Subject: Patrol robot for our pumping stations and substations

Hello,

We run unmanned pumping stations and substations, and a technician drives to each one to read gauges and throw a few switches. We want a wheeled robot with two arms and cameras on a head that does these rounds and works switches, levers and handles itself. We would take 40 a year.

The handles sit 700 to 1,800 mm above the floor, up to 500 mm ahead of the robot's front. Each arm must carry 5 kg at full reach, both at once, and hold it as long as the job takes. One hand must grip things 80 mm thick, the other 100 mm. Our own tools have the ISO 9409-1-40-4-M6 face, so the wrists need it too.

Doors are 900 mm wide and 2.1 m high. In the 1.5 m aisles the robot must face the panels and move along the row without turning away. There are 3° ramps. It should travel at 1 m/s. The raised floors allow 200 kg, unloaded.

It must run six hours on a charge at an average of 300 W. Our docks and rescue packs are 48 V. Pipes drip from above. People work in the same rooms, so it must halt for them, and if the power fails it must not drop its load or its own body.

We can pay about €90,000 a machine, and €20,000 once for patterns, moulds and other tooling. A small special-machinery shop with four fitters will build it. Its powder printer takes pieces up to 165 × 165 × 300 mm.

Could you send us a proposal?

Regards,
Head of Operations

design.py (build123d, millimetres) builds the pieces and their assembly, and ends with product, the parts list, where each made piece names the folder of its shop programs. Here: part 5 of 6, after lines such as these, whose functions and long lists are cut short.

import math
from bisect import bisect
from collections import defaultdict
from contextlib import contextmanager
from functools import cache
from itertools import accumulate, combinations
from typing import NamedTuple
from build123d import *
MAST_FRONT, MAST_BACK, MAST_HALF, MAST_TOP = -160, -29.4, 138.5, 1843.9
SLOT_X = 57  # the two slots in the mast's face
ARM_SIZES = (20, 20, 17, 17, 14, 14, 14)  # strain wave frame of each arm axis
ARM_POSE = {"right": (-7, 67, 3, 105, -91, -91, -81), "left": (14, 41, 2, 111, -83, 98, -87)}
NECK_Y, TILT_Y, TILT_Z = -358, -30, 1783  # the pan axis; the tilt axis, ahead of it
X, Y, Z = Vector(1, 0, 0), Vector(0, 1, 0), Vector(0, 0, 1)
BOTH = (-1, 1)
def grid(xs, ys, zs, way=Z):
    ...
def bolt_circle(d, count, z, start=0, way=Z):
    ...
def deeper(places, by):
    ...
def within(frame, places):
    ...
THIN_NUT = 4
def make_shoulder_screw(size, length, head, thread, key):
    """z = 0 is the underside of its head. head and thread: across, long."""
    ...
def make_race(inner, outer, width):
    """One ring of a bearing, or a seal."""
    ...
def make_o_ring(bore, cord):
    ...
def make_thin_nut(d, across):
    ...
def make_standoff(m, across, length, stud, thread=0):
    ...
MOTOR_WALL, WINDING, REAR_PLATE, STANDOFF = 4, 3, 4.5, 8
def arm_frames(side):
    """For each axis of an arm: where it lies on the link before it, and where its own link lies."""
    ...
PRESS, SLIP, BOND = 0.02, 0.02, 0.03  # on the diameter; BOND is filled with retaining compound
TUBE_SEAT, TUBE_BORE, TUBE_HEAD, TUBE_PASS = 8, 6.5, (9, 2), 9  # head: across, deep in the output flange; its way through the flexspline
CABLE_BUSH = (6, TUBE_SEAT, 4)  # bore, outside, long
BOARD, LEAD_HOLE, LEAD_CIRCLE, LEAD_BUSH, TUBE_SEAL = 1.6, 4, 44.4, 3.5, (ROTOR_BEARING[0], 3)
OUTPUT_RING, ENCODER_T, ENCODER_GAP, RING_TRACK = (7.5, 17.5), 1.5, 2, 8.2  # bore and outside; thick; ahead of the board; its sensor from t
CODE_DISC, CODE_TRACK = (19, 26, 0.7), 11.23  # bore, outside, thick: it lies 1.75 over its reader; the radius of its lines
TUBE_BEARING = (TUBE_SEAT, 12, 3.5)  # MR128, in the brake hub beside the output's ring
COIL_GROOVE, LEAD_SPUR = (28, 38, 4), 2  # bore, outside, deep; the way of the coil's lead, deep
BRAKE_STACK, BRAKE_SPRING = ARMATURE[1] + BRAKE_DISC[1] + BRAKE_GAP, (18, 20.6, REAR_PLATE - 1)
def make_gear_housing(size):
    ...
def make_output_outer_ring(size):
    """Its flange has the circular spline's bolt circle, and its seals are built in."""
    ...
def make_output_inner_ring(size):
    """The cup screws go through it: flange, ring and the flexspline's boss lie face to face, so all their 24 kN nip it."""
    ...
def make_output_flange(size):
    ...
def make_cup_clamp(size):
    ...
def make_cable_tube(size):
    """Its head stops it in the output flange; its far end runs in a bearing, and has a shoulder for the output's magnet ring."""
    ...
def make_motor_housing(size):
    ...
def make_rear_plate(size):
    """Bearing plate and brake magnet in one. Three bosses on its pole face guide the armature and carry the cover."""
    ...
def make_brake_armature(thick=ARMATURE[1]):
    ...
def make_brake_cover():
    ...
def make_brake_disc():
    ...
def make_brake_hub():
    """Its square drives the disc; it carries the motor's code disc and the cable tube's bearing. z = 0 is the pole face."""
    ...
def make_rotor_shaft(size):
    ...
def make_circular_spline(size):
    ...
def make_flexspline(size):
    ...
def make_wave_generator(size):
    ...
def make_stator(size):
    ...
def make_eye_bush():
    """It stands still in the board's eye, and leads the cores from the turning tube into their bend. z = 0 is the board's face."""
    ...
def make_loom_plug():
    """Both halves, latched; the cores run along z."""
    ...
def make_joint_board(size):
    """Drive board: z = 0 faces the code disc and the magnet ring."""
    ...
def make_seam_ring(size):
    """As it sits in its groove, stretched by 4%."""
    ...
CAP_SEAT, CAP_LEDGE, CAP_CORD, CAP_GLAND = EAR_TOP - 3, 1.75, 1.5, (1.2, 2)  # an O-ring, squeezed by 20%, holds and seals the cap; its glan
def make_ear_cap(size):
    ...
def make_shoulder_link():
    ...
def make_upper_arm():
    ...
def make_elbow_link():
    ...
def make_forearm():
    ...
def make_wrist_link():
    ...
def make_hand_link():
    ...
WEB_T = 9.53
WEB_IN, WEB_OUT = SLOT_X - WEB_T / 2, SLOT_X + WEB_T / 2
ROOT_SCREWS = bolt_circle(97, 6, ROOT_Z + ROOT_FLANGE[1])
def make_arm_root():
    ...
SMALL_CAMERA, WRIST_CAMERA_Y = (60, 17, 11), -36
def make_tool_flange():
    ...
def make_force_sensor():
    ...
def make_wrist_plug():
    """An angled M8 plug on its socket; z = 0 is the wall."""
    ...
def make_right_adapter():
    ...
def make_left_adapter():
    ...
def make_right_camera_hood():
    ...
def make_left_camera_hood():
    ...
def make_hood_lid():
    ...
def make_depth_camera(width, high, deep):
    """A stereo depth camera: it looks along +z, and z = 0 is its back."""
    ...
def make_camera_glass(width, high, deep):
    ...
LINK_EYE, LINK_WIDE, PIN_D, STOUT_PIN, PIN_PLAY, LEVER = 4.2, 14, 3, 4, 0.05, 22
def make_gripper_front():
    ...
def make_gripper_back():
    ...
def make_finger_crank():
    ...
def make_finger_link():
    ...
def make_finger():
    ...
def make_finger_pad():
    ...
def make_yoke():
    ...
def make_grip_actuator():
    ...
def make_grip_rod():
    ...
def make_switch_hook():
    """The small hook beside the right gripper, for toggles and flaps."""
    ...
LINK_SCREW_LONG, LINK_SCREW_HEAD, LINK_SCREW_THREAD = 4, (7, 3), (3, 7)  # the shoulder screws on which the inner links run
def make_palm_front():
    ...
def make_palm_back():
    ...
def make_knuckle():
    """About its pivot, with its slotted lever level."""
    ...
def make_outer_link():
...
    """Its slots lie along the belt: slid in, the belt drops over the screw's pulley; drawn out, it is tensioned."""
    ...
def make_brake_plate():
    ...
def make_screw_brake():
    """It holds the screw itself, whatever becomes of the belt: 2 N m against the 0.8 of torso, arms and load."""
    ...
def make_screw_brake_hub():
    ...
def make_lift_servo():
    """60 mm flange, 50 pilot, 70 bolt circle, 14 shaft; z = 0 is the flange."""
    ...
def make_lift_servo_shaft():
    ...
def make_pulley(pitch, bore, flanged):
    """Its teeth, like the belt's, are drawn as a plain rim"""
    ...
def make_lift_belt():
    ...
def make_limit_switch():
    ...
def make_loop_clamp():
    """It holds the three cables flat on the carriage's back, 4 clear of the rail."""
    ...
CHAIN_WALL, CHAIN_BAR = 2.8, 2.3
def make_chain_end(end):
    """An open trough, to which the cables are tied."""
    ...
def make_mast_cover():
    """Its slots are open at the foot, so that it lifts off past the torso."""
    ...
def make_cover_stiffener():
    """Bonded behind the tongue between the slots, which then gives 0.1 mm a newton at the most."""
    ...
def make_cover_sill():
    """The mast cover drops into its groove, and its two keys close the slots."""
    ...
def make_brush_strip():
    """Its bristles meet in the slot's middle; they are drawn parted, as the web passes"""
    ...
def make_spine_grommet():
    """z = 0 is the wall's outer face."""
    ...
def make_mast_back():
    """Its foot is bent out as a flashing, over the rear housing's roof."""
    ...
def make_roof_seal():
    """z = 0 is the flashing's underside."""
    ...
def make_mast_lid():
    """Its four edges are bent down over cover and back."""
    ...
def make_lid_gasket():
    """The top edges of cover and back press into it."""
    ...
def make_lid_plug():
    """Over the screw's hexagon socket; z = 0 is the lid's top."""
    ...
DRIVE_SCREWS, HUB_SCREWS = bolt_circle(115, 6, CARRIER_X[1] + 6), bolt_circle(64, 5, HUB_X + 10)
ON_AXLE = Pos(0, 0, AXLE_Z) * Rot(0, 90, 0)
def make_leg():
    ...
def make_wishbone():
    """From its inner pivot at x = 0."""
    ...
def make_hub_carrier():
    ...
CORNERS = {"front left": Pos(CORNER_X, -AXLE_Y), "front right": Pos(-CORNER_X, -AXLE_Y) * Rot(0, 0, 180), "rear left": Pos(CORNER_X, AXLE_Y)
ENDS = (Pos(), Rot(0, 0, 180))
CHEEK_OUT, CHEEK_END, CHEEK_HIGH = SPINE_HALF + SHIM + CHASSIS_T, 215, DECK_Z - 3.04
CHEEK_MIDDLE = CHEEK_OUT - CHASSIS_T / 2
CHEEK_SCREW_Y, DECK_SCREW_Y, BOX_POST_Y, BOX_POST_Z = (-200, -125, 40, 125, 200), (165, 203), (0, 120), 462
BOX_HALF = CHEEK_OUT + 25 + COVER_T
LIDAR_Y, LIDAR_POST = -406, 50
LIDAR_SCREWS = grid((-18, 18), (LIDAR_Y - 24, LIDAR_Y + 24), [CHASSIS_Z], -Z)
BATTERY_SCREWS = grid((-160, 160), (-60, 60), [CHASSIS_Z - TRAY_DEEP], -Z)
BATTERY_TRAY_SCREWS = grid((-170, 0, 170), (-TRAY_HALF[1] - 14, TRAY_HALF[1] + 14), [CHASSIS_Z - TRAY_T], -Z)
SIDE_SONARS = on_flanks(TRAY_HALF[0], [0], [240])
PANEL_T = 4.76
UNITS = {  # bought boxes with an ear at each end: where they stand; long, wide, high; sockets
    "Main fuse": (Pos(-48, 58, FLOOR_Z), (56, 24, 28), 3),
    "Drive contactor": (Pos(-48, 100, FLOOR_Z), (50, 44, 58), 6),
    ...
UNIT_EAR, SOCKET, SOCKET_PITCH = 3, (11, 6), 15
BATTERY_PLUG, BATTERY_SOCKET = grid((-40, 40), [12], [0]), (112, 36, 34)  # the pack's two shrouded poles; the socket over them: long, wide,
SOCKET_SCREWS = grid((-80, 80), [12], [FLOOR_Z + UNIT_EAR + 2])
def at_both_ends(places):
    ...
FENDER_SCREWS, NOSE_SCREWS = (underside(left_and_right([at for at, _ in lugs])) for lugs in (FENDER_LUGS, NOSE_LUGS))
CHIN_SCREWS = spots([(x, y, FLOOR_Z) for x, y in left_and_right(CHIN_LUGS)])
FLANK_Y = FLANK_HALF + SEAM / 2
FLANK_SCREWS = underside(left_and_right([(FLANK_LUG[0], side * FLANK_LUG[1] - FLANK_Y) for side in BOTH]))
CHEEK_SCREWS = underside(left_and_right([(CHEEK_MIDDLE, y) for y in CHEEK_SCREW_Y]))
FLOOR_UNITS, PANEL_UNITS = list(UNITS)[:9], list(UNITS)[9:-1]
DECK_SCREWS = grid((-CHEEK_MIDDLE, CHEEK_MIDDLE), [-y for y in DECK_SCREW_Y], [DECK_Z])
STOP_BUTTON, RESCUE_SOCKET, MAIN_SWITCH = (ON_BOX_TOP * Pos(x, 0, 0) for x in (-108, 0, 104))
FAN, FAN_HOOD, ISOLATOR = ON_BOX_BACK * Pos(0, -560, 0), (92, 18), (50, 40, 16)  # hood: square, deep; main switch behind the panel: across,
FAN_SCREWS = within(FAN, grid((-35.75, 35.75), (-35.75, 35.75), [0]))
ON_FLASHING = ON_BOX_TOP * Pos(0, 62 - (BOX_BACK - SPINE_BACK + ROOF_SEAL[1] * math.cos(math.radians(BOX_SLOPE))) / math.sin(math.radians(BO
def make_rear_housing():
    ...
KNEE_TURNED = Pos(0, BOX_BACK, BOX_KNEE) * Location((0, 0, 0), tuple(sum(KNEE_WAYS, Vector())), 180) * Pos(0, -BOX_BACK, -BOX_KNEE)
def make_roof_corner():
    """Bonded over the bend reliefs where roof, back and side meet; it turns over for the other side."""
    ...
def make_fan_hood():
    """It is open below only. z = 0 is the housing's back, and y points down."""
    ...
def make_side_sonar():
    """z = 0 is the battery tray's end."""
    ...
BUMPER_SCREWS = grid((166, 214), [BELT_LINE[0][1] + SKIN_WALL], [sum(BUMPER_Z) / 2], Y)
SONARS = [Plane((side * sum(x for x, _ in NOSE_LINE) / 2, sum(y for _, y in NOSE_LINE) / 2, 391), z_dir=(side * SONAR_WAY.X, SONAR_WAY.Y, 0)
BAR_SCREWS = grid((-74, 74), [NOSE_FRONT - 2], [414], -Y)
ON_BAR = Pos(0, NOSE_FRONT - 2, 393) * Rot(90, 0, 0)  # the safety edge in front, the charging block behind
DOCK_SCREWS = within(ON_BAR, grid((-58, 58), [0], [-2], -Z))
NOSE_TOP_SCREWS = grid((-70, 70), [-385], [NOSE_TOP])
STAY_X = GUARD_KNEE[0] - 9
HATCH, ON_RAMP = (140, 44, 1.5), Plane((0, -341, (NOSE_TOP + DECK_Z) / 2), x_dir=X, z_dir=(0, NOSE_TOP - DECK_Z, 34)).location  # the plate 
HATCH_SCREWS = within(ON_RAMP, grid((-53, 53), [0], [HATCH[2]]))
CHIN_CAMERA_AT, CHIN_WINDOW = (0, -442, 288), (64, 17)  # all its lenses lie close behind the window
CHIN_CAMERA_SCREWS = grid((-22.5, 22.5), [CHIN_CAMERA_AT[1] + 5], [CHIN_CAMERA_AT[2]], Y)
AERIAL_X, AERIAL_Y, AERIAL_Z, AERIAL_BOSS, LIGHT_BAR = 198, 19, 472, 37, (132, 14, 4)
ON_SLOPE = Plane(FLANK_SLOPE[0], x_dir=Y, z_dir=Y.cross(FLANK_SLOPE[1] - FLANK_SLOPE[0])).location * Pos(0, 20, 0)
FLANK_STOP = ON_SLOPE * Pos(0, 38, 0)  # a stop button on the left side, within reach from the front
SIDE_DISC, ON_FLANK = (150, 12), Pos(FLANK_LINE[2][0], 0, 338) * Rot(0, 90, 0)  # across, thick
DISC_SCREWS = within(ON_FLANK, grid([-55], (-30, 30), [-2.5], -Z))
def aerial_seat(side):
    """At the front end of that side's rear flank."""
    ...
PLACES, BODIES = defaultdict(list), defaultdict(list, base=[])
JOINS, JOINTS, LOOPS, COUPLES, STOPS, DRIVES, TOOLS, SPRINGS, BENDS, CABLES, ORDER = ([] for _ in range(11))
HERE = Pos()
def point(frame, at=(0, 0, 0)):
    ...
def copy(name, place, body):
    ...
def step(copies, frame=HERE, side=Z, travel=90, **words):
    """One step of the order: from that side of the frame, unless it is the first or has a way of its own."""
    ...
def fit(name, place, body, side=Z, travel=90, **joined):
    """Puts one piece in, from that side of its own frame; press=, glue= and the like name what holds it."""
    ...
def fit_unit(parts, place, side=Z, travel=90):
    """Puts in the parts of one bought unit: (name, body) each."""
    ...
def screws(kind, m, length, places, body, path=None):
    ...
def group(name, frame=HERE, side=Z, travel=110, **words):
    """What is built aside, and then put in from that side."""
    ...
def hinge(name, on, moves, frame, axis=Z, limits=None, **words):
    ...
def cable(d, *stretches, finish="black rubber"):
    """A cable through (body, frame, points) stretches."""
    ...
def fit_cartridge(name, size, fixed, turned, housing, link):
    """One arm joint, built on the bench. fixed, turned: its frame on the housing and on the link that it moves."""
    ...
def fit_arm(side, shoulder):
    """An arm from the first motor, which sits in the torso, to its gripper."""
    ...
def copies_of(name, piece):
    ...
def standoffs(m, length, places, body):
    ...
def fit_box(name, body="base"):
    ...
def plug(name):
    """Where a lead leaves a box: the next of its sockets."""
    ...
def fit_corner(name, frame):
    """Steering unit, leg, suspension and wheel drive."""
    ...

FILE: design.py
def fit_mast():
    """Spine, rails, carriage and lift drive, built lying down and then stood on the chassis."""
    screw_axis, servo_axis = Pos(0, SCREW_Y, 0), Pos(*SERVO_AT, 0)
    with group("mast", travel=160):
        fit("Spine", HERE, "base")
        fit("Mast foot", HERE, "base", Y)
        step([copy("Mast shim", Pos(side * (SPINE_HALF - SPINE[2] - SHIM / 2), 0, 0), "base") for side in BOTH], HERE, Y)
        for x in (-RAIL_X, RAIL_X):
            step([copy("Rail", Pos(x, 0, 0), "base")], HERE, -Y, 40)
        screws("Cap", 5, 16, deeper(RAIL_SCREWS, -9), "base")
        for z, travel in zip(BLOCK_Z, (430, 160)):
            step([copy("Rail block", Pos(x, 0, z), "carriage") for x in (-RAIL_X, RAIL_X)], travel=travel)
        for place in SWITCHES:
            fit("Limit switch", place, "base", -Z, 50)
            fit("Limit switch nut", place * Pos(0, 0, -SPINE[2] - THIN_NUT), "base", -Z, 20)
        step([copy("Spine grommet", LOOP_HOLE[0], "base")], in_place="opened")
        with group("low block", HERE, -Y):
            low = fit("Low block", HERE, "base")
            washer = fit("Wave washer", screw_axis * Pos(0, 0, LOW_BLOCK_Z[1] - 13), "base", Z, 20, rests=low)  # drawn as the room that it takes
            step(low_buffers := [copy("Buffer", p, "base") for p in grid((-BUFFER_X, BUFFER_X), [BUFFER_Y], [LOW_BLOCK_Z[1]])], travel=20)
        screws("Cap", 6, 40, deeper(LOW_BLOCK_SCREWS, LOW_RECESS), "base")
        with group("ball screw", travel=30):
            screw, nut = fit_unit([("Ball screw", "lift screw"), ("Ball nut", "carriage")], screw_axis)
            outer, inner = fit_unit([("Low bearing outer ring", "base"), ("Low bearing inner ring", "lift screw")], screw_axis * Pos(0, 0, LOW_BLOCK_Z[1] - 11), -Z, 20)
            holder = fit("Nut block", HERE, "carriage", Z, 560)
            screws("Cap", 5, 20, NUT_SCREWS, "carriage")
        with group("carriage", HERE, -Y):
            carriage = fit("Carriage", HERE, "carriage")
            step(webs := [copy("Web", Pos(x, 0, 0), "carriage") for x in (-SLOT_X, SLOT_X)], HERE, -Y)
            screws("Cap", 5, 20, deeper(WEB_SCREWS, 5.5), "carriage")
            for x, web in zip((-SLOT_X, SLOT_X), webs):
                fit("Cable duct", Pos(x, 0, 0), "carriage", X, 15, glue=web)
            fit("Loop clamp", HERE, "carriage", Y, 20)
            screws("Button", 4, 12, deeper(CLAMP_SCREWS, -3), "carriage")
        screws("Cap", 5, 16, deeper(BLOCK_SCREWS, 2), "carriage")
        screws("Cap", 6, 40, deeper(NUT_BLOCK_SCREWS, 18), "carriage", [[0, 0, -70], [0, -330, 0]])
        with group("mast cap", travel=130):
            fit("Mast cap", HERE, "base")
            _, sleeve = fit_unit([("Screw support", "base"), ("Support sleeve", "lift screw")], screw_axis, -Z)
            screws("Cap", 5, 20, deeper(SUPPORT_SCREWS, 5.5), "base")
            step(top_buffers := [copy("Buffer", p, "base") for p in grid((-BUFFER_X, BUFFER_X), [BUFFER_Y], [CAP_Z[0]], -Z)], HERE, -Z, 20)
        screws("Cap", 4, 20, deeper(CAP_SCREWS, 4.5), "base")
        large = fit("Screw pulley", screw_axis, "lift screw", press=screw)
        with group("lift servo", travel=150):
            fit("Motor plate", HERE, "base")
            servo = fit_unit([("Lift servo", "base"), ("Lift servo shaft", "lift motor")], servo_axis * Pos(0, 0, CAP_Z[1]), -Z)
            screws("Cap", 5, 12, within(servo_axis, bolt_circle(70, 4, CAP_Z[1] - 7, 45, -Z)), "base")
            small = fit("Motor pulley", servo_axis, "lift motor", glue=servo[1])
        step([belt := copy("Lift belt", HERE, "base")], in_place="wound")
        screws("Button", 5, 16, MOTOR_PLATE_SCREWS, "base")
        standoffs(4, 35, BRAKE_POSTS, "base")
        fit("Brake plate", HERE, "base")
        screws("Cap", 4, 12, deeper(BRAKE_POSTS, CAP_Z[1] - BRAKE_Z), "base")
        _, hub = fit_unit([("Screw brake", "base"), ("Screw brake hub", "lift screw")], screw_axis)
        screws("Cap", 3, 20, deeper(BRAKE_SCREWS, 12), "base")
        for end, (name, body, length) in enumerate((("Moving chain end", "carriage", 10), ("Fixed chain end", "base", 16))):
            fit(name, HERE, body, X, 40)
            screws("Sunk", 4, length, chain_screws(end, CHAIN_X + CHAIN_WALL), body)
        standoffs(4, 35, on_flanks(SPINE_HALF, [COVER_POST_Y], COVER_POST_Z), "base")
        standoffs(4, 80, LID_POSTS, "base")
    screws("Cap", 10, 25, FOOT_SCREWS, "base")
    step([copy("Mast shim", Pos(side * (SPINE_HALF + SHIM / 2), 0, 0), "base") for side in BOTH], HERE, Y, 70)
    screws("Cap", 8, 35, on_flanks(CHEEK_OUT, FOOT_SCREW_Y, FOOT_SCREW_Z), "base")
    # The low bearing's outer ring slides in its seat, so that spine and screw can grow apart with heat; its balls hold it down on the washer
    JOINS.extend([[outer, washer, "rests"], [inner, screw, "press"], [sleeve, screw, "press"], [hub, screw, "glue"]])
    JOINTS.append({"name": "lift", "type": "slide", "on": "base", "moves": "carriage", "at": [0, SCREW_Y, CARRIAGE_Z[0]], "axis": [0, 0, 1], "range": list(LIFT_RANGE)})
    hinge("lift screw", "base", "lift screw", screw_axis * Pos(0, 0, SPINE_TOP))
    hinge("lift motor", "base", "lift motor", servo_axis * Pos(0, 0, SPINE_TOP))
    COUPLES.extend([{"follows": "lift screw", "drive": "lift", "ratio": -360 / SCREW_LEAD, "between": [screw, nut], "unit": True},
                    {"follows": "lift motor", "drive": "lift screw", "between": [small, large], "belt": belt}])
    STOPS.extend([{"joint": "lift", "at": LIFT_RANGE[0], "between": [holder, low_buffers[0]]}, {"joint": "lift", "at": LIFT_RANGE[1], "between": [carriage, top_buffers[0]]}])
    DRIVES.append({"joint": "lift", "by": servo, "rated": 1400, "peak": 4000, "speed": 100, "brake": True})


def fit_electrics():
    with group("electronics panel", HERE, Y, 30):
        fit("Electronics panel", HERE, "base")
        for name in PANEL_UNITS:
            fit_box(name)
    screws("Cap", 4, 10, deeper(TRAY_SCREWS, -PANEL_T), "base")
    standoffs(4, 25, on_flanks(CHEEK_OUT, BOX_POST_Y, [BOX_POST_Z]), "base")
    decks = [fit("Deck", end, "base", -Y) for end in ENDS]
    screws("Button", 4, 10, at_both_ends(DECK_SCREWS), "base")
    fit("Cover sill", HERE, "base", -Y, 30, glue=decks[0])
    fit("Upstand seal", ENDS[1], "base", -Y, 10, glue=decks[1])
    for end, deck in zip(ENDS, decks):
        fit("Deck seal", end, "base", Z, 10, glue=deck)
    with group("rear housing", path=[[0, 8, 0], [0, 0, 200], [0, 260, 0]]):
        housing = fit("Rear housing", HERE, "base")
        for place in (HERE, KNEE_TURNED):
            fit("Roof corner", place, "base", Y, 30, glue=housing)
        for name, place in (("Stop button", STOP_BUTTON), ("Rescue socket", RESCUE_SOCKET)):
            fit(name, place, "base")
            fit("Switch nut", place * Pos(0, 0, -COVER_T - THIN_NUT), "base", -Z, 42)
        fit("Main switch", MAIN_SWITCH, "base", -Z, 40)
        fit("Switch nut", MAIN_SWITCH, "base", Z, 40)
        fit("Fan", FAN, "base", -Z)
        fit("Fan hood", FAN, "base")
        screws("Button", 4, 25, deeper(FAN_SCREWS, -FAN_HOOD[1]), "base")
    screws("Button", 4, 8, on_flanks(BOX_HALF, BOX_POST_Y, [BOX_POST_Z]), "base")
    with group("mast back", HERE, Y):
        fit("Roof seal", ON_FLASHING, "base", -Z, 10, glue=fit("Mast back", HERE, "base"))
    screws("Button", 4, 10, deeper(BACK_COVER_SCREWS, -COVER_T), "base")


def close_mast():
    with group("mast cover", path=[[0, 0, 22], [0, -8, 0], [0, 0, MAST_TOP - COVER_Z]]):
        cover = fit("Mast cover", HERE, "base")
        fit("Cover stiffener", HERE, "base", Y, 20, glue=cover)
        for x in (-SLOT_X, SLOT_X):
            for side in BOTH:
                fit("Brush strip", Pos(x + side * (BRUSH_GAP + BRUSH[0]) / 2, 0, 0), "base", Y, 20, glue=cover)
    screws("Button", 4, 8, on_flanks(MAST_HALF, [COVER_POST_Y], COVER_POST_Z), "base")
    with group("mast lid"):
        fit("Lid gasket", HERE, "base", -Z, 20, glue=(lid := fit("Mast lid", HERE, "base")))
    screws("Button", 4, 8, deeper(LID_POSTS, CAP_Z[1] - LID_Z - COVER_T), "base")
    fit("Lid plug", LID_PLUG, "base", Z, 20, snap=lid)


def fit_depth_camera(kind, place, body, side):
    fit_unit([(f"{kind} depth camera", body), (f"{kind} camera glass", body)], place, side)


def fit_covers(end, n):
    """Lidar, chin, fenders and nose at one end."""
    fit("Lidar post", end, "base")
    fit_unit([("Lidar", "base"), ("Lidar dome", "base")], end * Pos(0, LIDAR_Y, FLOOR_Z + LIDAR_POST))
    screws("Cap", 3, 65, within(end, LIDAR_SCREWS), "base")
    with group(f"chin {n}", end, -Z):
        fit("Chin", end, "base")
        fit_depth_camera("Small", end * Pos(CHIN_CAMERA_AT) * Rot(90, 0, 0), "base", Y)
        screws("Cap", 3, 10, within(end, CHIN_CAMERA_SCREWS), "base")
    screws("Tapping", 4.2, 19, within(end, CHIN_SCREWS), "base")
    for hand, side in (("Left", 1), ("Right", -1)):
        with group(f"{hand} fender {n}", end, travel=150):
            fit(f"{hand} fender", end, "base")
            fit("Bumper", end * Pos(0, 0, sum(BUMPER_Z) / 2) * Rot(0, 90 - 90 * side, 0), "base", -Y)
            screws("Tapping", 4.2, 16, within(end, BUMPER_SCREWS if side > 0 else turned_over(BUMPER_SCREWS)), "base")
    screws("Tapping", 4.2, 22, within(end, FENDER_SCREWS), "base")
    with group(f"nose {n}", end, travel=150):
        nose = fit("Nose", end, "base")
        for place in SONARS:
            fit("Sonar", end * place, "base", glue=nose)
        fit("Nose hatch", end * ON_RAMP, "base", Z, 20)
        screws("Tapping", 2.9, 9.5, within(end, HATCH_SCREWS), "base")
        with group(f"nose bar {n}", end, -Y):
            bar = fit("Nose bar", end, "base")
            if n == 1:
                fit("Safety edge", ON_BAR, "base", Z, 20, glue=bar)
            else:
                fit("Charging block", end * ON_BAR, "base", Z, 20)
                screws("Button", 4, 8, within(end, DOCK_SCREWS), "base")
        screws("Tapping", 4.2, 13, within(end, BAR_SCREWS), "base")
        with group(f"guard {n}", end):
            hoop = fit("Guard hoop", end, "base", glue=nose)
            for side in BOTH:
                fit("Guard stay", end * Pos(side * STAY_X, 0, 0), "base", Y, weld=hoop, glue=nose)
    screws("Tapping", 4.2, 22, within(end, NOSE_SCREWS), "base")
    screws("Tapping", 4.2, 13, within(end, NOSE_TOP_SCREWS), "base")


def fit_flanks():
    for half in ENDS:
        for y in (-FLANK_Y, FLANK_Y):
            place = half * Pos(0, y, 0)
            rear, left = place.position.Y > 0, half is ENDS[0]
            with group(f"flank {len(PLACES['Light bar']) + 1}", half, X):
                cover = fit((("Flank", "Stop flank"), ("Right aerial flank", "Left aerial flank"))[rear][left], place, "base")
                fit("Light bar", place * ON_SLOPE, "base", glue=cover)
                fit("Flank seal", place, "base", -X, 10, glue=cover)
                fit("Side disc", place * ON_FLANK, "base", Z, 20)
                screws("Tapping", 4.2, 9.5, within(place, DISC_SCREWS), "base")
                if rear:
                    fit("Aerial", seat := place * aerial_seat(1 if left else -1), "base")
                    fit("Aerial nut", seat * Pos(0, 0, -AERIAL_BOSS - THIN_NUT), "base", -Z, 120)
                elif left:
                    fit("Stop button", place * FLANK_STOP, "base")
                    fit("Switch nut", place * FLANK_STOP * Pos(0, 0, -2.5 - THIN_NUT), "base", -Z, 42)
    screws("Tapping", 4.2, 22, at_both_ends(FLANK_SCREWS), "base")


def fit_torso():
    body, shoulders, bands = "carriage", {}, {}
    for side in ARM_POSE:
        root = arm_frames(side)[0][0]
        with group(f"{side} shoulder", root):
            fit("Arm root", root, body)
            shoulders[side] = fit_cartridge(f"{side} A1", ARM_SIZES[0], *arm_frames(side)[0], body, f"{side} link 1")
            bands[side] = BODIES[body][-1]
        screws("Cap", 6, 16, within(root, ROOT_SCREWS), body)
    with group("neck plate"):
        fit("Neck plate", HERE, body)
        pan = fit_unit([("Pan servo", body), ("Pan servo output", "head")], Pos(0, NECK_Y, WEB_TOP))
        screws("Cap", 4, 12, PAN_SCREWS, body)
    screws("Button", 4, 20, deeper(from_webs(FRAME_SCREWS[:2]), -WEB_T), body)
    fit("Bulkhead", HERE, body, -Y)
    screws("Button", 5, 12, grid((-SLOT_X, SLOT_X), [WEB_FRONT - BULKHEAD_T], BULKHEAD_SCREW_Z, -Y), body)
    with group("collar", HERE, -Y, 160):
        collar = fit("Collar", COLLAR_LEAN.inverse(), body)
        for name in ("Neck guard", "Throat", "Left shoulder seal", "Right shoulder seal"):
            fit(name, HERE, body, glue=collar)
    with group("belly", HERE, -Y):
        fit("Belly", BELLY_LEAN.inverse(), body)
        fit_depth_camera("Wide", Pos(CHEST_CAMERA_AT) * Rot(90, 0, 0), body, Z)
        screws("Cap", 3, 8, grid((-22.5, 22.5), [CHEST_CAMERA_AT[1] + 4], [CHEST_CAMERA_AT[2]], Y), body)
    for name, side in (("Left chest", 1), ("Right chest", -1)):
        step([copy(name, Rot(0, 0, -side * CHEST_TURN), body)], HERE, -Y, 160)
    for side in BOTH:
        screws("Tapping", 4.2, 16, behind_bulkhead(CHEST_BOSSES, [side]), body, [[0, 125, 0], [side * 200, 0, 0]])
    screws("Tapping", 4.2, 16, behind_bulkhead(BELLY_BOSSES + COLLAR_BOSSES), body, [[0, 110, 0], [0, 0, -400], [0, -300, 0]])
    with group("back plate", HERE, -Z, 400):
        fit("Back plate", HERE, body)
        fit_box("Vision computer", body)
        standoffs(3, 8, TORSO_BOARD_POSTS, body)
        fit("Torso board", Pos(0, BACK_PLATE_Y[0] - 8, TORSO_BOARD_Z) * Rot(90, 0, 0), body)
        screws("Cap", 3, 6, deeper(TORSO_BOARD_POSTS, -8 - BOARD), body)
    screws("Button", 4, 20, deeper(from_webs(FRAME_SCREWS[2:]), -WEB_T), body)
    fit("Back plate seal", HERE, body, Z, 10, glue="Back plate-1")
    for hand, side in (("Left", 1), ("Right", -1)):
        with group(f"{hand} nape", HERE, X * side, 220):
            shell = fit(f"{hand} upper back", HERE, body)
            if side > 0:
                fit("Nape seal", HERE, body, Z, 10, glue=shell)
        with group(f"{hand} loin", HERE, X * side, 220):
            fit(f"{hand} lower back", LOIN_LEAN[side].inverse(), body)
            pad = RELEASE_PAD if side > 0 else turned_over([RELEASE_PAD])[0]
            fit("Release button", pad, body)
            fit("Switch nut", pad * Pos(0, 0, -RELEASE_SEAT[1] - THIN_NUT), body, -Z, 42)
        screws("Button", 4, 12, grid([side * (WEB_OUT + 4)], [BACK_SHELL_Y], sum(BACK_SHELL_SCREWS.values(), ()), X * side), body)
        fit("Shoulder bezel", arm_frames(hand.lower())[0][0], body, Z, 30, press=bands[hand.lower()])
        for apart in (-2, 2):  # a pair of cores for each of its contacts
            run = [point(pad, (0, 0, -42)), point(pad, (0, 0, -56)), (side * 96, -300, 1474), (side * SLOT_X, -318, 1468), (side * 40, -318, 1440)]
            cable(3, (body, HERE, [*((x, y, z + apart) for x, y, z in run), *plug("Vision computer")[::-1]]), finish="yellow rubber")
    step([copy("Waist trim", TRIM_LEAN.inverse(), body)], HERE, -Z)
    for side in BOTH:
        step([copy("Beam", Pos(side * sum(BEAM_X) / 2, 0, sum(BEAM_Z) / 2) * Rot(0, 90 - 90 * side, 0), body)], HERE, -Z)
    screws("Button", 5, 35, grid((-SLOT_X, SLOT_X), BEAM_SCREW_Y, [BEAM_Z[0]], -Z), body)
    screws("Tapping", 4.2, 38, grid((-TRIM_SCREW[0], TRIM_SCREW[0]), [TRIM_SCREW[1]], [BEAM_Z[0]], -Z), body)
    return pan, shoulders


def fit_head(pan):
    head = Pos(0, NECK_Y, 0)
    tilt = head * Pos(0, TILT_Y, TILT_Z)
    neck_tube = fit("Neck", head, "head")
    seal = fit("Neck seal", head * Pos(0, 0, TORSO_TOP), "head", Z, 30, press=neck_tube)
    BENDS.extend([seal, f"{cover}-1"] for cover in ("Collar", "Left upper back", "Right upper back"))
    fit("Head base", head, "head")
    screws("Cap", 4, 45, within(head, deeper(NECK_SCREWS, 1.5)), "head")
    with group("tilt drive"):
        servo = fit_unit([("Tilt servo", "head"), ("Tilt servo output", "pods")], head * on_tilt_axis(-CHEEK_X[0]))
        shaft = fit("Tilt shaft", head * on_tilt_axis(0), "pods", Z, 130)
        fit("Cable bush", head * on_tilt_axis(0) * deeper(TILT_CABLE_HOLE, CABLE_BUSH[2])[0], "pods", Z, 20, glue=shaft)
        screws("Cap", 4, 10, within(head * on_tilt_axis(0), bolt_circle(SERVO_CIRCLE, 4, TILT_OUT_X + TILT_FLANGE[1], 45)), "pods")
        for hand, side in (("Left", 1), ("Right", -1)):
            cheek = fit(f"{hand} head cheek", head, "head", X * side)
            outer, inner = fit_unit([("Tilt bearing outer ring", "head"), ("Tilt bearing inner ring", "pods")], head * on_tilt_axis(CHEEK_X[1] - TILT_BEARING[2], side))
            JOINS.extend([[outer, cheek, "press"], [inner, shaft, "press"]])
        screws("Sunk", 4, 16, within(head * on_tilt_axis(CHEEK_X[1], -1), bolt_circle(44, 4, 0, 45)), "head")
    screws("Button", 4, 16, within(head, on_flanks(CHEEK_X[1], (-HEAD_BASE_SCREW_Y, HEAD_BASE_SCREW_Y), [sum(HEAD_BASE_Z) / 2])), "head")
    with group("face", HERE, -Y):
        fit("Range sensor", head, "head", -Y, glue=fit("Face shell", head, "head"))
    fit("Nape shell", head, "head", Y, 80)
    screws("Cap", 3, 20, within(head, on_flanks(56, HEAD_SHELL_Y, HEAD_SHELL_Z)), "head")
    for name, side, camera, window in (("Camera pod", 1, "Zoom camera", "Camera window"), ("Thermal pod", -1, "Thermal camera", "Thermal window")):
        on_face = lambda x, z: tilt * Pos(x, -POD_LONG, z) * Rot(90, 0, 0)
        seal = fit("Tilt seal", head * on_tilt_axis(POD_X[0] - TILT_SEAL[2], side), "pods", Z, 30, press=shaft)
        BENDS.extend([seal, f"{cover}-1"] for cover in ("Face shell", "Nape shell"))
        with group(name, HERE, X * side):
            case = fit(name, tilt, "pods")
            glass = fit(window, on_face(side * POD_LENS_X, 0) * Pos(0, 0, -WINDOW_T), "pods", glue=case)
            fit("Pod vent", tilt * pod_vent(side)[0], "pods", Z, 20, glue=case)
            if side > 0:
                fit("Pod lamp", on_face(*LAMP_AT), "pods", glue=case)
                wiper = fit_unit([("Wiper motor", "pods"), ("Wiper shaft", "wiper")], on_face(*WIPER_AT), -Z, 140)
                arm, blade = fit_unit([("Wiper arm", "wiper"), ("Wiper blade", "wiper")], on_face(*WIPER_AT) * Pos(0, 0, WIPER_LIFT) * Rot(0, 0, WIPER_PARK))
                JOINS.extend([[wiper[0], case, "glue"], [arm, wiper[1], "glue"]])
                BENDS.extend([[blade, glass], [blade, case]])
                hinge("wiper", "pods", "wiper", on_face(*WIPER_AT), Z, (-80, 0))
                DRIVES.append({"joint": "wiper", "by": wiper, "rated": 0.1, "peak": 0.25, "speed": 180, "brake": False})
            fit(camera, tilt * Pos(side * POD_LENS_X, 0, 0), "pods", Y, 150)
            screws("Cap", 3, 10, within(tilt, grid([side * POD_LENS_X], POD_FEET, [-POD_CAMERA[1] / 2 - 5], -Z)), "pods")
        screws("Cap", 4, 10, within(tilt, pod_screws(side)), "pods", [[0, 90, 0], [0, 0, 150]])
        with group(name + " lid", HERE, Y, 30):
            lid = fit("Pod lid", tilt * Pos(side * POD_MIDDLE, 0, 0), "pods")
            fit("Pod gasket", tilt * Pos(side * POD_MIDDLE, 0, 0), "pods", -Y, 10, glue=lid)
        screws("Tapping", 2.9, 13, within(tilt * Pos(side * POD_MIDDLE, 0, 0), POD_LID_SCREWS), "pods")
        cable(3, ("carriage", HERE, [*plug("Vision computer"), (side * 7, -314, 1500), (side * 6, -326, 1580), (side * 2, NECK_Y, 1615)]), ("head", head, [(side * 2, 0, 1700), (side * 2, 0, 1728), (22, TILT_Y + 6 + side * 2, 1748)]),
              ("pods", tilt, [(28.5 + side * 1.4, 0, -12), (28.5 + side * 1.4, 0, -5), (28.5 + side * 8, 0, 0), (side * 76, 0, 0), (side * 84, 1, 0), (side * 88, 8, 0), (side * 88, 24, 2), (side * 99, 34, 2), (side * 110, 26, 0)]))
    hinge("head pan", "carriage", "head", head * Pos(0, 0, PAN_OUT_Z), Z, (-170, 170))
    hinge("head tilt", "head", "pods", tilt, -X, (-45, 90))
    DRIVES.extend([{"joint": "head pan", "by": pan, "rated": 4, "peak": 9, "speed": 60, "brake": False}, {"joint": "head tilt", "by": servo, "rated": 3, "peak": 7, "speed": 60, "brake": False}])

def lay_cables():
    def lead(d, start, *points, end=None, finish="black rubber", body="base"):
        cable(d, (body, HERE, [*(plug(start) if start in UNITS else [start]), *points, *(plug(end)[::-1] if end else [])]), finish=finish)

    red, yellow = "red rubber", "yellow rubber"
    plus, minus = (tuple(point(pole, (0, 0, FLOOR_Z + BATTERY_SOCKET[2] - SOCKET[1]))) for pole in BATTERY_PLUG)
    studs = [tuple(point(MAIN_SWITCH, (x, 0, -ISOLATOR[1] - ISOLATOR[2]))) for x in (-13, 13)]
    lead(8, plus, (-40, 13, 395), (-36, 35, 416), end="Main fuse", finish=red)
    lead(8, minus, (40, 13, 398), (46, 50, 440), (60, 130, 445), end="Bus terminals")
    lead(8, "Main fuse", (20, 62, 450), (86, 62, 500), (92, 56, 690), studs[0], finish=red)
    lead(8, studs[1], (116, 52, 690), (106, 80, 510), (10, 100, 460), end="Drive contactor", finish=red)
    lead(8, "Drive contactor", (-33, 125, 438), end="Second contactor", finish=red)
    lead(8, "Second contactor", (0, 164, 438), end="Bus terminals", finish=red)
    lead(5, "Drive contactor", (0, 110, 445), end="Bus terminals", finish=red)  # from the supply stud to the converters' fuses
    lead(4, "Second contactor", (-46, 168, 432), end="Pre-charge unit", finish=red)  # from its input stud: it bridges the second contactor only
    lead(4, "Pre-charge unit", (0, 186, 420), end="Bus terminals", finish=red)
    for side, box in ((-1, "Main fuse"), (1, "Bus terminals")):  # from the charging block
        lead(7, (side * 4, -NOSE_FRONT + 2, 393), (side * 5, 456, 393), (side * 30, 447, 400), (side * 48, 420, 404), (side * 48, 380, 408), (side * 60, 290, 425), (side * 70, 180, 450), *[(-68, 66, 440)] * (side < 0), end=box)
    lead(6, "Bus terminals", (52, 200, 430), end="Converter 24")
    lead(4, "Converter 24", (66, 200, 434), end="Bus terminals")
    lead(5, "Converter 12", (0, -240, 414), (-70, -200, 412), (-106, -172, 410), (-140, -130, 410), (-142, -10, 410), (-106, 14, 416), (-82, 40, 450), (-88, 60, 760), end="Radio router")
    lead(6, "Bus terminals", (10, 40, 440), (-70, 36, 430), (-106, 36, 410), (-132, -20, 400), (-130, -130, 400), (-106, -160, 402), (-50, -235, 410), end="Converter 12")
    lead(6, "Bus terminals", (76, 56, 430), (106, 30, 420), (136, -20, 418), (134, -130, 416), (106, -156, 416), end="Brake clamp")
    lead(6, "Bus terminals", (60, 80, 470), end="Lift drive")
    lead(5, "Converter 24", (70, 160, 445), (76, 100, 520), (70, 104, 610), end="Safety relay")
    lead(5, "Converter 24", (82, 156, 445), (90, 60, 520), (90, 52, 670), end="Motion controller")
    lead(4, tuple(point(STOP_BUTTON, (0, 0, -42))), point(STOP_BUTTON, (0, 0, -58)), (-54, 96, 680), end="Safety relay", finish=yellow)
    lead(6, tuple(point(RESCUE_SOCKET, (0, 0, -42))), point(RESCUE_SOCKET, (0, 0, -54)), (30, 84, 690), (62, 122, 660), (62, 126, 460), end="Bus terminals")  # ahead of the contactors
    lead(LIFT_CABLE, "Bus terminals", (0, 70, 470), (-104, 66, 505), end="Arm contactor", finish=red)
    lead(LIFT_CABLE, "Arm contactor", (-112, 68, 592), end="Second arm contactor", finish=red)
    lead(3, "Second arm contactor", (-126, 76, 600), (-118, 78, 500), (0, 80, 476), end="Bus terminals")  # the discharge resistor's return
    for box, z in (("Arm contactor", 590), ("Second arm contactor", 650), ("Lift drive", 590)):
        lead(4, "Safety relay", (-30, 106, z + 10), *[(-96, 84, z)] * (box != "Lift drive"), end=box, finish=yellow)
    lead(4, "Safety relay", (-10, 108, 596), (-10, 104, 480), end="Bus terminals", finish=yellow)  # the drive bus's voltage, and the wheels' speeds and angles
    lead(4, "Safety relay", (20, 110, 640), (96, 84, 590), end="Sonar monitor", finish=yellow)
    for box, x in (("Drive contactor", -56), ("Second contactor", -50), ("Pre-charge unit", -44)):  # each contactor's lead has its coil and its mirror contact
        lead(4, "Safety relay", (x / 2, 104, 600), (x, 108, 480), end=box, finish=yellow)
    lead(4, "Safety relay", (60, 92, 670), end="Motion controller", finish=yellow)
    lead(4, "Motion controller", (74, 44, 640), end="Lift drive")
    lead(4, "Motion controller", (80, 56, 660), (70, 70, 470), end="Bus terminals")
    lead(5, "Motion controller", (62, 46, 770), end="Radio router")
    lead(3, "Converter 24", (40, 150, 450), (36, 126, 500), tuple(point(FAN, (36, 38, -20))))
    lead(3, "Tilt sensor", (60, -155, 400), (106, -160, 392), (138, -130, 390), (136, -10, 390), (106, 20, 392), (84, 34, 440), (96, 50, 680), end="Motion controller")
    up_the_spine = [(66, 34, 512), (70, 10, 502), (60, -20, 486), (50, -60, 500)]
    lead(8, "Lift drive", *up_the_spine, (48, -66, 1000), (*SERVO_AT, CAP_Z[1] - 135), finish="orange rubber")
    lead(4, "Lift drive", *up_the_spine, (*BRAKE_LEAD, 1000), (*BRAKE_LEAD, BRAKE_Z - 4), (-18, -70, BRAKE_Z + 14), (-6, SCREW_Y + 25, BRAKE_Z + 14))  # to the screw's brake
    for place in SWITCHES:
        lead(3, "Lift drive", (44, 34, 512), (40, 10, 502), (0, -20, 486), (-SLOT_X, -60, 500), (-SLOT_X, -64, place.position.Z - 25), point(place, (0, 0, -17)))
    for end, side in zip(ENDS, (-1, 1)):
        past = [(side * 138, -130, 385), (side * 136, -10, 385), (side * 106, 20, 388), (side * 80, 30, 430)] if side < 0 else [(20, 190, 440), (86, 110, 470)]
        ahead = [point(end, (0, LIDAR_Y + 30, FLOOR_Z + 7)), point(end, (70, -300, 400)), point(end, (84, -185, 420))] if side > 0 else [(0, LIDAR_Y + 30, FLOOR_Z + 7), (-70, -300, 400), (-84, -185, 392), (-106, -160, 388)]
        lead(5, tuple(point(end, (0, LIDAR_Y, FLOOR_Z + LIDAR_POST))), point(end, (0, LIDAR_Y + 6, FLOOR_Z + 16)), *ahead, *past, (side * 92, 44, 760), end="Radio router")
        lead(4, tuple(point(end, (0, CHIN_CAMERA_AT[1], CHIN_CAMERA_AT[2]))), point(end, (0, LIDAR_Y - 10, 305)), point(end, (0, LIDAR_Y, FLOOR_Z)), *ahead, *past, (side * 94, 52, 680), end="Motion controller")
        to_monitor = [(-40, 34, 492)] * (side < 0) + [(96, 40, 505)]
        lead(3, (side * 211, 0, 253), (side * 211, 0, 320), (side * 202, 0, 330), (side * 186, 4, 333), (side * 150, 20, 370), (side * 106, 28, 396), (side * 84, 30, 440), *to_monitor, end="Sonar monitor")
        for place in SONARS:
            x = math.copysign(84, place.position.X)
            lead(3, tuple(point(end * place, (0, 0, -22))), point(end, (x, -410, 392)), point(end, (x, -360, 394)), *ahead[1:], *past, *to_monitor, end="Sonar monitor")
        if side < 0:
            lead(3, (0, NOSE_FRONT - 2, 393), (0, -456, 393), (-30, -447, 400), (-48, -420, 404), (-48, -370, 404), *ahead[1:], *past, (-80, 92, 600), end="Safety relay", finish=yellow)
        lead(5, (side * AERIAL_X, AERIAL_Y, AERIAL_Z - 44), (side * 190, AERIAL_Y + 4, 412), (side * 172, 6, 404), (side * 144, 50, 412), (side * 106, 60, 428), (side * 88, 50, 480), (side * 96, 36, 770), end="Radio router")
        for y in (-FLANK_Y, FLANK_Y):
            lead(3, tuple(point(Rot(0, 0, 90 - 90 * side) * Pos(0, y, 0) * ON_SLOPE, (55, 0, -1))), (side * 196, side * (y + 55), 402), (side * 150, 50, 396), (side * 106, 50, 400), (side * 76, 70, 428), end="Bus terminals")
    stop = Pos(0, -FLANK_Y, 0) * FLANK_STOP
    lead(4, tuple(point(stop, (0, 0, -42))), point(stop, (0, 0, -54)), (146, -60, 408), (138, 10, 412), (106, 44, 422), (84, 70, 480), (72, 96, 600), end="Safety relay", finish=yellow)
    (moving, fixed), (moving_end, fixed_end, bight), (_, hole_y, hole_z) = CHAIN_Y, CHAIN_Z, LOOP_HOLE[0].position
    bend = [(moving + CHAIN_R * (1 + math.cos(t)), bight - CHAIN_R * math.sin(t)) for t in map(math.radians, range(0, 181, 45))]
    behind, groove = CARRIAGE_Y[1] + CABLE_PITCH / 2, WEB_OUT - DUCT[1] + CABLE_PITCH / 2
    middle = CHAIN_X + CHAIN[0] / 2  # the energy chain, 560 long, rolls with the lift: it is drawn as its run, without its links
    cable(CHAIN[1], ("base", HERE, [(middle, fixed, fixed_end - CHAIN_END), *((middle, *p) for p in bend)]), ("carriage", HERE, [(middle, moving, moving_end - CHAIN_END)]), finish="black plastic")
    for k, (start, finish) in enumerate((("Second arm contactor", red), ("Bus terminals", "black rubber"), ("Motion controller", "green rubber"))):  # up the spine, through the chain, and out inside the left web
        x, z, apart = middle + CABLE_PITCH * (k - 1), DUCT_Z + CABLE_PITCH * (k - 1), CABLE_PITCH * (k - 1)
        turn = x - RAIL_X - 11
        ending = [(0, -322, 1450), *plug("Vision computer")[::-1]] if k == 2 else [(20 + apart, -310, z + 18), (20 + apart, -306, 1495), (20 + apart, -292, 1526), *((16 + 7 * k, y, TORSO_BOARD_Z - 27) for y in (-266, TORSO_PLUG_Y))]
        cable(LIFT_CABLE, ("base", HERE, [*plug(start), *([(-98, 66, 620), (-84, 50, 520), (30, 46, 500)], [], [(78, 42, 700)])[k], (74 - 8 * k, 30, 486), (72 - 8 * k, -18, 476), (72 - 8 * k, -60, 510), (74 - 8 * k, hole_y, hole_z - 34), (SPINE_HALF - 4, hole_y, hole_z + apart),
                                          (x - 4, fixed - 6, hole_z - 10 + apart), (x, fixed, fixed_end + CHAIN_END), (x, fixed, fixed_end - CHAIN_END), *((x, *p) for p in bend)]),
              ("carriage", HERE, [(x, moving, moving_end - CHAIN_END), (x, moving, moving_end + CHAIN_END), (x, behind, z - turn), (x - 0.3 * turn, behind, z - 0.3 * turn), (RAIL_X + 11, behind, z), (RAIL_X - 9, behind, z),
                                  (groove + 5.5, behind - 5.5, z), (groove, behind - 19, z), (groove, behind - 26, z), (groove, DUCT_END - 36, z), (groove - 6, DUCT_END - 52, z), (groove - 20, DUCT_END - 60, z), *ending]), finish=finish)
    lead(4, (45, CHEST_CAMERA_AT[1], CHEST_CAMERA_AT[2]), (42, -440, 1478), (20, -404, 1490), (4, -330, 1492), end="Vision computer", body="carriage")
    lead(4, (-23.5, -237, TORSO_BOARD_Z - 27), (-22, -256, TORSO_BOARD_Z - 29), (-10, -290, 1520), end="Vision computer", body="carriage")
    lead(3, (-3, -237, TORSO_BOARD_Z + 27), (-5, -254, TORSO_BOARD_Z + 31), (-16, -275, 1606), (-10, -290, 1640), (-6, NECK_Y + 28, 1652), body="carriage")
    cable(3, ("carriage", HERE, [(0, -245, 1594), (0, -322, 1594), (0, NECK_Y + 4, 1617)]), ("head", Pos(0, NECK_Y, 0), [(0, 4, 1700), (0, 4, 1728), (-8, -8, 1744), (-12, TILT_Y + 8, 1756)]))
    cable(3, ("head", Pos(0, NECK_Y, 0), [(-12, TILT_Y, 1810.5), (-6, -36, 1836), (0, -52, 1852)]))
    for x, z, y in ((*WIPER_AT, 28), (*LAMP_AT, 14)):
        cable(3, ("pods", Pos(0, NECK_Y + TILT_Y, TILT_Z), [(84, -2, z / 20), (88, -2, z / 4), (87, -2, 0.65 * z), (x + 2, y + 10 - POD_LONG, z), (x, y - POD_LONG, z)]))


def build():
    fit("Chassis plate", HERE, "base")
    step([copy("Chassis cheek", Pos(side * CHEEK_MIDDLE, 0, 0), "base") for side in BOTH])
    screws("Cap", 5, 20, CHEEK_SCREWS, "base")
    for name in FLOOR_UNITS:
        fit_box(name)
    fit("Battery socket", HERE, "base", Z, 40)
    screws("Cap", 4, 12, SOCKET_SCREWS, "base")
    fit_mast()
    for name, frame in CORNERS.items():
        fit_corner(name, frame)
    fit_electrics()
    for n, end in enumerate(ENDS, 1):
        fit_covers(end, n)
    fit_flanks()
    with group("battery", HERE, -Z, 40):
        tray = fit("Battery tray", HERE, "base")
        for place in SIDE_SONARS:
            fit("Side sonar", place, "base", Z, 20, glue=tray)
        fit("Battery", HERE, "base", Z, 150)
        screws("Button", 6, 12, BATTERY_SCREWS, "base")
    screws("Cap", 6, 10, BATTERY_TRAY_SCREWS, "base")
    for name, frame in CORNERS.items():
        fit_unit([("Rim", f"{name} wheel"), ("Tyre", f"{name} wheel")], frame * ON_AXLE)
        screws("Cap", 6, 20, within(frame * ON_AXLE, HUB_SCREWS), f"{name} wheel")
    pan, shoulders = fit_torso()
    close_mast()
    fit_head(pan)
    for side in ARM_POSE:
        fit_arm(side, shoulders[side])
    lay_cables()


def arm_pose(side, angles):
    """Joint values that bring an arm to these angles from the pose drawn."""
    return {f"{side} A{k}": angle - drawn for k, (angle, drawn) in enumerate(zip(angles, ARM_POSE[side]), 1)}


if __name__ == "__main__":
    build()
    assembly = Compound(children=[
        *copies_of("Gear housing 20", make_gear_housing(20)),  # Gear housing 20
        *copies_of("Output flange 20", make_output_flange(20)),  # Output flange 20
        *copies_of("Cup clamp 20", make_cup_clamp(20)),  # Cup clamp 20
        *copies_of("Motor housing 20", make_motor_housing(20)),  # Motor housing 20
        *copies_of("Rear plate 20", make_rear_plate(20)),  # Rear plate 20
        *copies_of("Rotor shaft 20", make_rotor_shaft(20)),  # Rotor shaft 20
        *copies_of("Cable tube 20", make_cable_tube(20)),  # Cable tube 20
        *copies_of("Joint board 20", make_joint_board(20)),  # Joint board 20
        *copies_of("Ear cap 20", make_ear_cap(20)),  # Ear cap 20
        *copies_of("Circular spline 20", make_circular_spline(20)),  # Circular spline 20
        *copies_of("Flexspline 20", make_flexspline(20)),  # Flexspline 20
        *copies_of("Wave generator 20", make_wave_generator(20)),  # Wave generator 20
        *copies_of("Stator 20", make_stator(20)),  # Stator 20
        *copies_of("Magnet rotor 20", make_race(33, 41.8, 12)),  # Magnet rotor 20
        *copies_of("Cap ring 20", make_o_ring(53, CAP_CORD)),  # Cap ring 20
        *copies_of("Output bearing outer ring 20", make_output_outer_ring(20)),  # Output bearing outer ring 20
        *copies_of("Output bearing inner ring 20", make_output_inner_ring(20)),  # Output bearing inner ring 20
        *copies_of("Seam ring 20", make_seam_ring(20)),  # Seam ring 20
        *copies_of("Gear housing 17", make_gear_housing(17)),  # Gear housing 17
        *copies_of("Output flange 17", make_output_flange(17)),  # Output flange 17
        *copies_of("Cup clamp 17", make_cup_clamp(17)),  # Cup clamp 17
        *copies_of("Motor housing 17", make_motor_housing(17)),  # Motor housing 17
        *copies_of("Rear plate 17", make_rear_plate(17)),  # Rear plate 17
        *copies_of("Rotor shaft 17", make_rotor_shaft(17)),  # Rotor shaft 17
        *copies_of("Cable tube 17", make_cable_tube(17)),  # Cable tube 17
        *copies_of("Joint board 17", make_joint_board(17)),  # Joint board 17
        *copies_of("Ear cap 17", make_ear_cap(17)),  # Ear cap 17
        *copies_of("Circular spline 17", make_circular_spline(17)),  # Circular spline 17
        *copies_of("Flexspline 17", make_flexspline(17)),  # Flexspline 17
        *copies_of("Wave generator 17", make_wave_generator(17)),  # Wave generator 17
        *copies_of("Stator 17", make_stator(17)),  # Stator 17
        *copies_of("Magnet rotor 17", make_race(26, 33.8, 14)),  # Magnet rotor 17
        *copies_of("Cap ring 17", make_o_ring(45, CAP_CORD)),  # Cap ring 17
        *copies_of("Output bearing outer ring 17", make_output_outer_ring(17)),  # Output bearing outer ring 17
        *copies_of("Output bearing inner ring 17", make_output_inner_ring(17)),  # Output bearing inner ring 17
        *copies_of("Seam ring 17", make_seam_ring(17)),  # Seam ring 17
        *copies_of("Gear housing 14", make_gear_housing(14)),  # Gear housing 14
        *copies_of("Output flange 14", make_output_flange(14)),  # Output flange 14
        *copies_of("Cup clamp 14", make_cup_clamp(14)),  # Cup clamp 14
        *copies_of("Motor housing 14", make_motor_housing(14)),  # Motor housing 14
        *copies_of("Rear plate 14", make_rear_plate(14)),  # Rear plate 14
        *copies_of("Rotor shaft 14", make_rotor_shaft(14)),  # Rotor shaft 14
        *copies_of("Cable tube 14", make_cable_tube(14)),  # Cable tube 14
        *copies_of("Joint board 14", make_joint_board(14)),  # Joint board 14
        *copies_of("Ear cap 14", make_ear_cap(14)),  # Ear cap 14
        *copies_of("Circular spline 14", make_circular_spline(14)),  # Circular spline 14
        *copies_of("Flexspline 14", make_flexspline(14)),  # Flexspline 14
        *copies_of("Wave generator 14", make_wave_generator(14)),  # Wave generator 14
        *copies_of("Stator 14", make_stator(14)),  # Stator 14
        *copies_of("Magnet rotor 14", make_race(17, 24.3, 10)),  # Magnet rotor 14
        *copies_of("Cap ring 14", make_o_ring(39, CAP_CORD)),  # Cap ring 14
        *copies_of("Output bearing outer ring 14", make_output_outer_ring(14)),  # Output bearing outer ring 14
        *copies_of("Output bearing inner ring 14", make_output_inner_ring(14)),  # Output bearing inner ring 14
        *copies_of("Seam ring 14", make_seam_ring(14)),  # Seam ring 14
        *copies_of("Brake armature", make_brake_armature()),  # Brake armature
        *copies_of("Brake disc", make_brake_disc()),  # Brake disc
        *copies_of("Brake cover", make_brake_cover()),  # Brake cover
        *copies_of("Brake hub", make_brake_hub()),  # Brake hub
        *copies_of("Brake coil", make_race(COIL_GROOVE[0] + 0.3, COIL_GROOVE[1] - 0.3, COIL_GROOVE[2] - 0.3)),  # Brake coil
        *copies_of("Brake spring 60", make_race(*BRAKE_SPRING)),  # Brake spring 60
        *copies_of("Brake spring 35", make_race(*BRAKE_SPRING)),  # Brake spring 35
        *copies_of("Tube bearing outer ring", make_race(9.4, *TUBE_BEARING[1:])),  # Tube bearing outer ring
        *copies_of("Tube bearing inner ring", make_race(TUBE_BEARING[0], 9.2, TUBE_BEARING[2])),  # Tube bearing inner ring
        *copies_of("Loom plug", make_loom_plug()),  # Loom plug
        *copies_of("Rotor bearing outer ring", make_race(15.2, 21, 5)),  # Rotor bearing outer ring
        *copies_of("Rotor bearing inner ring", make_race(12, 14.9, 5)),  # Rotor bearing inner ring
        *copies_of("Tube seal", make_race(TUBE_SEAT - SLIP, *TUBE_SEAL)),  # Tube seal
        *copies_of("Lead bush", make_race(2.8, LEAD_HOLE - BOND, LEAD_BUSH)),  # Lead bush
        *copies_of("Cable bush", make_race(CABLE_BUSH[0], CABLE_BUSH[1] - BOND, CABLE_BUSH[2])),  # Cable bush
        *copies_of("Eye bush", make_eye_bush()),  # Eye bush
        *copies_of("Board standoff", make_standoff(2.5, 4.5, STANDOFF, 10)),  # Board standoff
        *copies_of("Code disc", make_race(*CODE_DISC)),  # Code disc
        *copies_of("Output encoder ring", make_race(*OUTPUT_RING, ENCODER_T)),  # Output encoder ring
        *copies_of("Shoulder link", make_shoulder_link()),  # Shoulder link
        *copies_of("Upper arm", make_upper_arm()),  # Upper arm
        *copies_of("Elbow link", make_elbow_link()),  # Elbow link
        *copies_of("Forearm", make_forearm()),  # Forearm
        *copies_of("Wrist link", make_wrist_link()),  # Wrist link
        *copies_of("Hand link", make_hand_link()),  # Hand link
        *copies_of("Arm root", make_arm_root()),  # Arm root
        *copies_of("Tool flange", make_tool_flange()),  # Tool flange
        *copies_of("Right adapter", make_right_adapter()),  # Right adapter
        *copies_of("Left adapter", make_left_adapter()),  # Left adapter
        *copies_of("Switch hook", make_switch_hook()),  # Switch hook
        *copies_of("Force sensor", make_force_sensor()),  # Force sensor
        *copies_of("Wrist plug", make_wrist_plug()),  # Wrist plug
        *copies_of("Right camera hood", make_right_camera_hood()),  # Right camera hood
        *copies_of("Left camera hood", make_left_camera_hood()),  # Left camera hood
        *copies_of("Hood lid", make_hood_lid()),  # Hood lid
        *copies_of("Small depth camera", make_depth_camera(*SMALL_CAMERA)),  # Small depth camera
        *copies_of("Small camera glass", make_camera_glass(*SMALL_CAMERA)),  # Small camera glass
        *copies_of("Gripper front", make_gripper_front()),  # Gripper front
        *copies_of("Gripper back", make_gripper_back()),  # Gripper back
        *copies_of("Finger crank", make_finger_crank()),  # Finger crank
        *copies_of("Finger link", make_finger_link()),  # Finger link
        *copies_of("Finger", make_finger()),  # Finger
        *copies_of("Yoke", make_yoke()),  # Yoke
        *copies_of("Palm front", make_palm_front()),  # Palm front
        *copies_of("Palm back", make_palm_back()),  # Palm back
        *copies_of("Knuckle", make_knuckle()),  # Knuckle
        *copies_of("Outer link", make_outer_link()),  # Outer link
        *copies_of("Inner link", make_inner_link()),  # Inner link
        *copies_of("Link screw", make_shoulder_screw(STOUT_PIN, LINK_SCREW_LONG, LINK_SCREW_HEAD, LINK_SCREW_THREAD, 2)),  # Link screw
        *copies_of("Fingertip", make_fingertip()),  # Fingertip
        *copies_of("Side block", make_side_block()),  # Side block
        *copies_of("Side peg", make_side_peg()),  # Side peg
        *copies_of("Finger pad", make_finger_pad()),  # Finger pad
        *copies_of("Grip actuator", make_grip_actuator()),  # Grip actuator
        *copies_of("Grip rod", make_grip_rod()),  # Grip rod
        *copies_of("Web", make_web()),  # Web
        *copies_of("Cable duct", make_cable_duct()),  # Cable duct
        *copies_of("Beam", make_beam()),  # Beam
        *copies_of("Neck plate", make_neck_plate()),  # Neck plate
        *copies_of("Back plate", make_back_plate()),  # Back plate
        *copies_of("Bulkhead", make_bulkhead()),  # Bulkhead
        *copies_of("Torso board", make_torso_board()),  # Torso board
        *copies_of("Left chest", make_left_chest()),  # Left chest
        *copies_of("Right chest", make_right_chest()),  # Right chest
        *copies_of("Collar", make_collar()),  # Collar
        *copies_of("Neck guard", make_neck_guard()),  # Neck guard
        *copies_of("Throat", make_throat()),  # Throat
        *copies_of("Belly", make_belly()),  # Belly
        *copies_of("Waist trim", make_waist_trim()),  # Waist trim
        *copies_of("Left upper back", make_left_upper_back()),  # Left upper back
        *copies_of("Right upper back", make_right_upper_back()),  # Right upper back
        *copies_of("Left lower back", make_left_lower_back()),  # Left lower back
        *copies_of("Right lower back", make_right_lower_back()),  # Right lower back
        *copies_of("Left shoulder seal", make_left_shoulder_seal()),  # Left shoulder seal
        *copies_of("Right shoulder seal", make_right_shoulder_seal()),  # Right shoulder seal
        *copies_of("Nape seal", make_nape_seal()),  # Nape seal
        *copies_of("Back plate seal", make_back_plate_seal()),  # Back plate seal
        *copies_of("Shoulder bezel", make_shoulder_bezel()),  # Shoulder bezel
        *copies_of("Neck", make_neck()),  # Neck
        *copies_of("Head base", make_head_base()),  # Head base
        *copies_of("Left head cheek", make_left_head_cheek()),  # Left head cheek
        *copies_of("Right head cheek", make_right_head_cheek()),  # Right head cheek
        *copies_of("Tilt shaft", make_tilt_shaft()),  # Tilt shaft
        *copies_of("Face shell", make_face_shell()),  # Face shell
        *copies_of("Nape shell", make_nape_shell()),  # Nape shell
        *copies_of("Camera pod", make_camera_pod()),  # Camera pod
        *copies_of("Thermal pod", make_thermal_pod()),  # Thermal pod
        *copies_of("Pod lid", make_pod_lid()),  # Pod lid
        *copies_of("Pod gasket", make_pod_gasket()),  # Pod gasket
        *copies_of("Neck seal", make_v_ring(*NECK_SEAL)),  # Neck seal
        *copies_of("Tilt seal", make_v_ring(*TILT_SEAL)),  # Tilt seal
        *copies_of("Pan servo", make_head_servo(True)),  # Pan servo
        *copies_of("Pan servo output", make_head_servo_output()),  # Pan servo output
        *copies_of("Tilt servo", make_head_servo(False)),  # Tilt servo
        *copies_of("Tilt servo output", make_head_servo_output()),  # Tilt servo output
        *copies_of("Tilt bearing outer ring", make_race(20.2, 26, 5)),  # Tilt bearing outer ring
        *copies_of("Tilt bearing inner ring", make_race(17, 19.9, 5)),  # Tilt bearing inner ring
        *copies_of("Range sensor", make_range_sensor()),  # Range sensor
        *copies_of("Zoom camera", make_pod_camera()),  # Zoom camera
        *copies_of("Thermal camera", make_pod_camera()),  # Thermal camera
        *copies_of("Camera window", make_window(50)),  # Camera window
        *copies_of("Thermal window", make_window(44)),  # Thermal window
        *copies_of("Pod lamp", make_round_fitting(12, 15, 14)),  # Pod lamp
        *copies_of("Pod vent", make_round_fitting(10, 15, 6)),  # Pod vent
        *copies_of("Sonar", make_round_fitting(30, 38, 22)),  # Sonar
        *copies_of("Side sonar", make_side_sonar()),  # Side sonar
        *copies_of("Wiper motor", make_wiper_motor()),  # Wiper motor
        *copies_of("Wiper shaft", make_wiper_shaft()),  # Wiper shaft
        *copies_of("Wiper arm", make_wiper_arm()),  # Wiper arm
        *copies_of("Wiper blade", make_wiper_blade()),  # Wiper blade
        *copies_of("Wide depth camera", make_depth_camera(*CHEST_CAMERA)),  # Wide depth camera
        *copies_of("Wide camera glass", make_camera_glass(*CHEST_CAMERA)),  # Wide camera glass
        *copies_of("Mast foot", make_mast_foot()),  # Mast foot
        *copies_of("Mast shim", make_mast_shim()),  # Mast shim
        *copies_of("Mast cap", make_mast_cap()),  # Mast cap
        *copies_of("Motor plate", make_motor_plate()),  # Motor plate
        *copies_of("Brake plate", make_brake_plate()),  # Brake plate
        *copies_of("Screw brake", make_screw_brake()),  # Screw brake
        *copies_of("Screw brake hub", make_screw_brake_hub()),  # Screw brake hub
        *copies_of("Spine", make_spine()),  # Spine
        *copies_of("Carriage", make_carriage()),  # Carriage
        *copies_of("Nut block", make_nut_block()),  # Nut block
        *copies_of("Low block", make_low_block()),  # Low block
        *copies_of("Mast cover", make_mast_cover()),  # Mast cover
        *copies_of("Cover stiffener", make_cover_stiffener()),  # Cover stiffener
        *copies_of("Mast back", make_mast_back()),  # Mast back
        *copies_of("Mast lid", make_mast_lid()),  # Mast lid
        *copies_of("Lid gasket", make_lid_gasket()),  # Lid gasket
        *copies_of("Lid plug", make_lid_plug()),  # Lid plug
        *copies_of("Rear housing", make_rear_housing()),  # Rear housing
        *copies_of("Roof seal", make_roof_seal()),  # Roof seal
        *copies_of("Roof corner", make_roof_corner()),  # Roof corner
        *copies_of("Fan hood", make_fan_hood()),  # Fan hood
        *copies_of("Rail", make_rail()),  # Rail
        *copies_of("Rail block", make_rail_block()),  # Rail block
        *copies_of("Ball screw", make_ball_screw()),  # Ball screw
        *copies_of("Ball nut", make_ball_nut()),  # Ball nut

        *copies_of("Screw support", make_screw_support()),  # Screw support
        *copies_of("Support sleeve", make_support_sleeve()),  # Support sleeve
        *copies_of("Wave washer", make_race(27, 31.6, 2)),  # Wave washer
        *copies_of("Low bearing outer ring", make_race(21.2, 32, 9)),  # Low bearing outer ring
        *copies_of("Low bearing inner ring", make_race(15, 20.9, 9)),  # Low bearing inner ring
        *copies_of("Buffer", make_buffer()),  # Buffer
        *copies_of("Lift servo", make_lift_servo()),  # Lift servo
        *copies_of("Lift servo shaft", make_lift_servo_shaft()),  # Lift servo shaft
        *copies_of("Screw pulley", make_pulley(PULLEYS[1], 12, False)),  # Screw pulley
        *copies_of("Motor pulley", make_pulley(PULLEYS[0], 14, True)),  # Motor pulley
        *copies_of("Lift belt", make_lift_belt()),  # Lift belt
        *copies_of("Limit switch", make_limit_switch()),  # Limit switch
        *copies_of("Limit switch nut", make_thin_nut(8, 13)),  # Limit switch nut
        *copies_of("Spine grommet", make_spine_grommet()),  # Spine grommet
        *copies_of("Brush strip", make_brush_strip()),  # Brush strip
        *copies_of("Cover sill", make_cover_sill()),  # Cover sill
        *copies_of("Loop clamp", make_loop_clamp()),  # Loop clamp
        *copies_of("Moving chain end", make_chain_end(0)),  # Moving chain end
        *copies_of("Fixed chain end", make_chain_end(1)),  # Fixed chain end
        *copies_of("Standoff M4x35", make_standoff(4, 7, 35, 7)),  # Standoff M4x35
        *copies_of("Standoff M4x80", make_standoff(4, 7, 80, 7)),  # Standoff M4x80
        *copies_of("Standoff M4x25", make_standoff(4, 7, 25, 7)),  # Standoff M4x25
        *copies_of("Standoff M3x8", make_standoff(3, 5.5, 8, 6, 5)),  # Standoff M3x8
        *copies_of("Leg", make_leg()),  # Leg
        *copies_of("Wishbone", make_wishbone()),  # Wishbone
        *copies_of("Hub carrier", make_hub_carrier()),  # Hub carrier
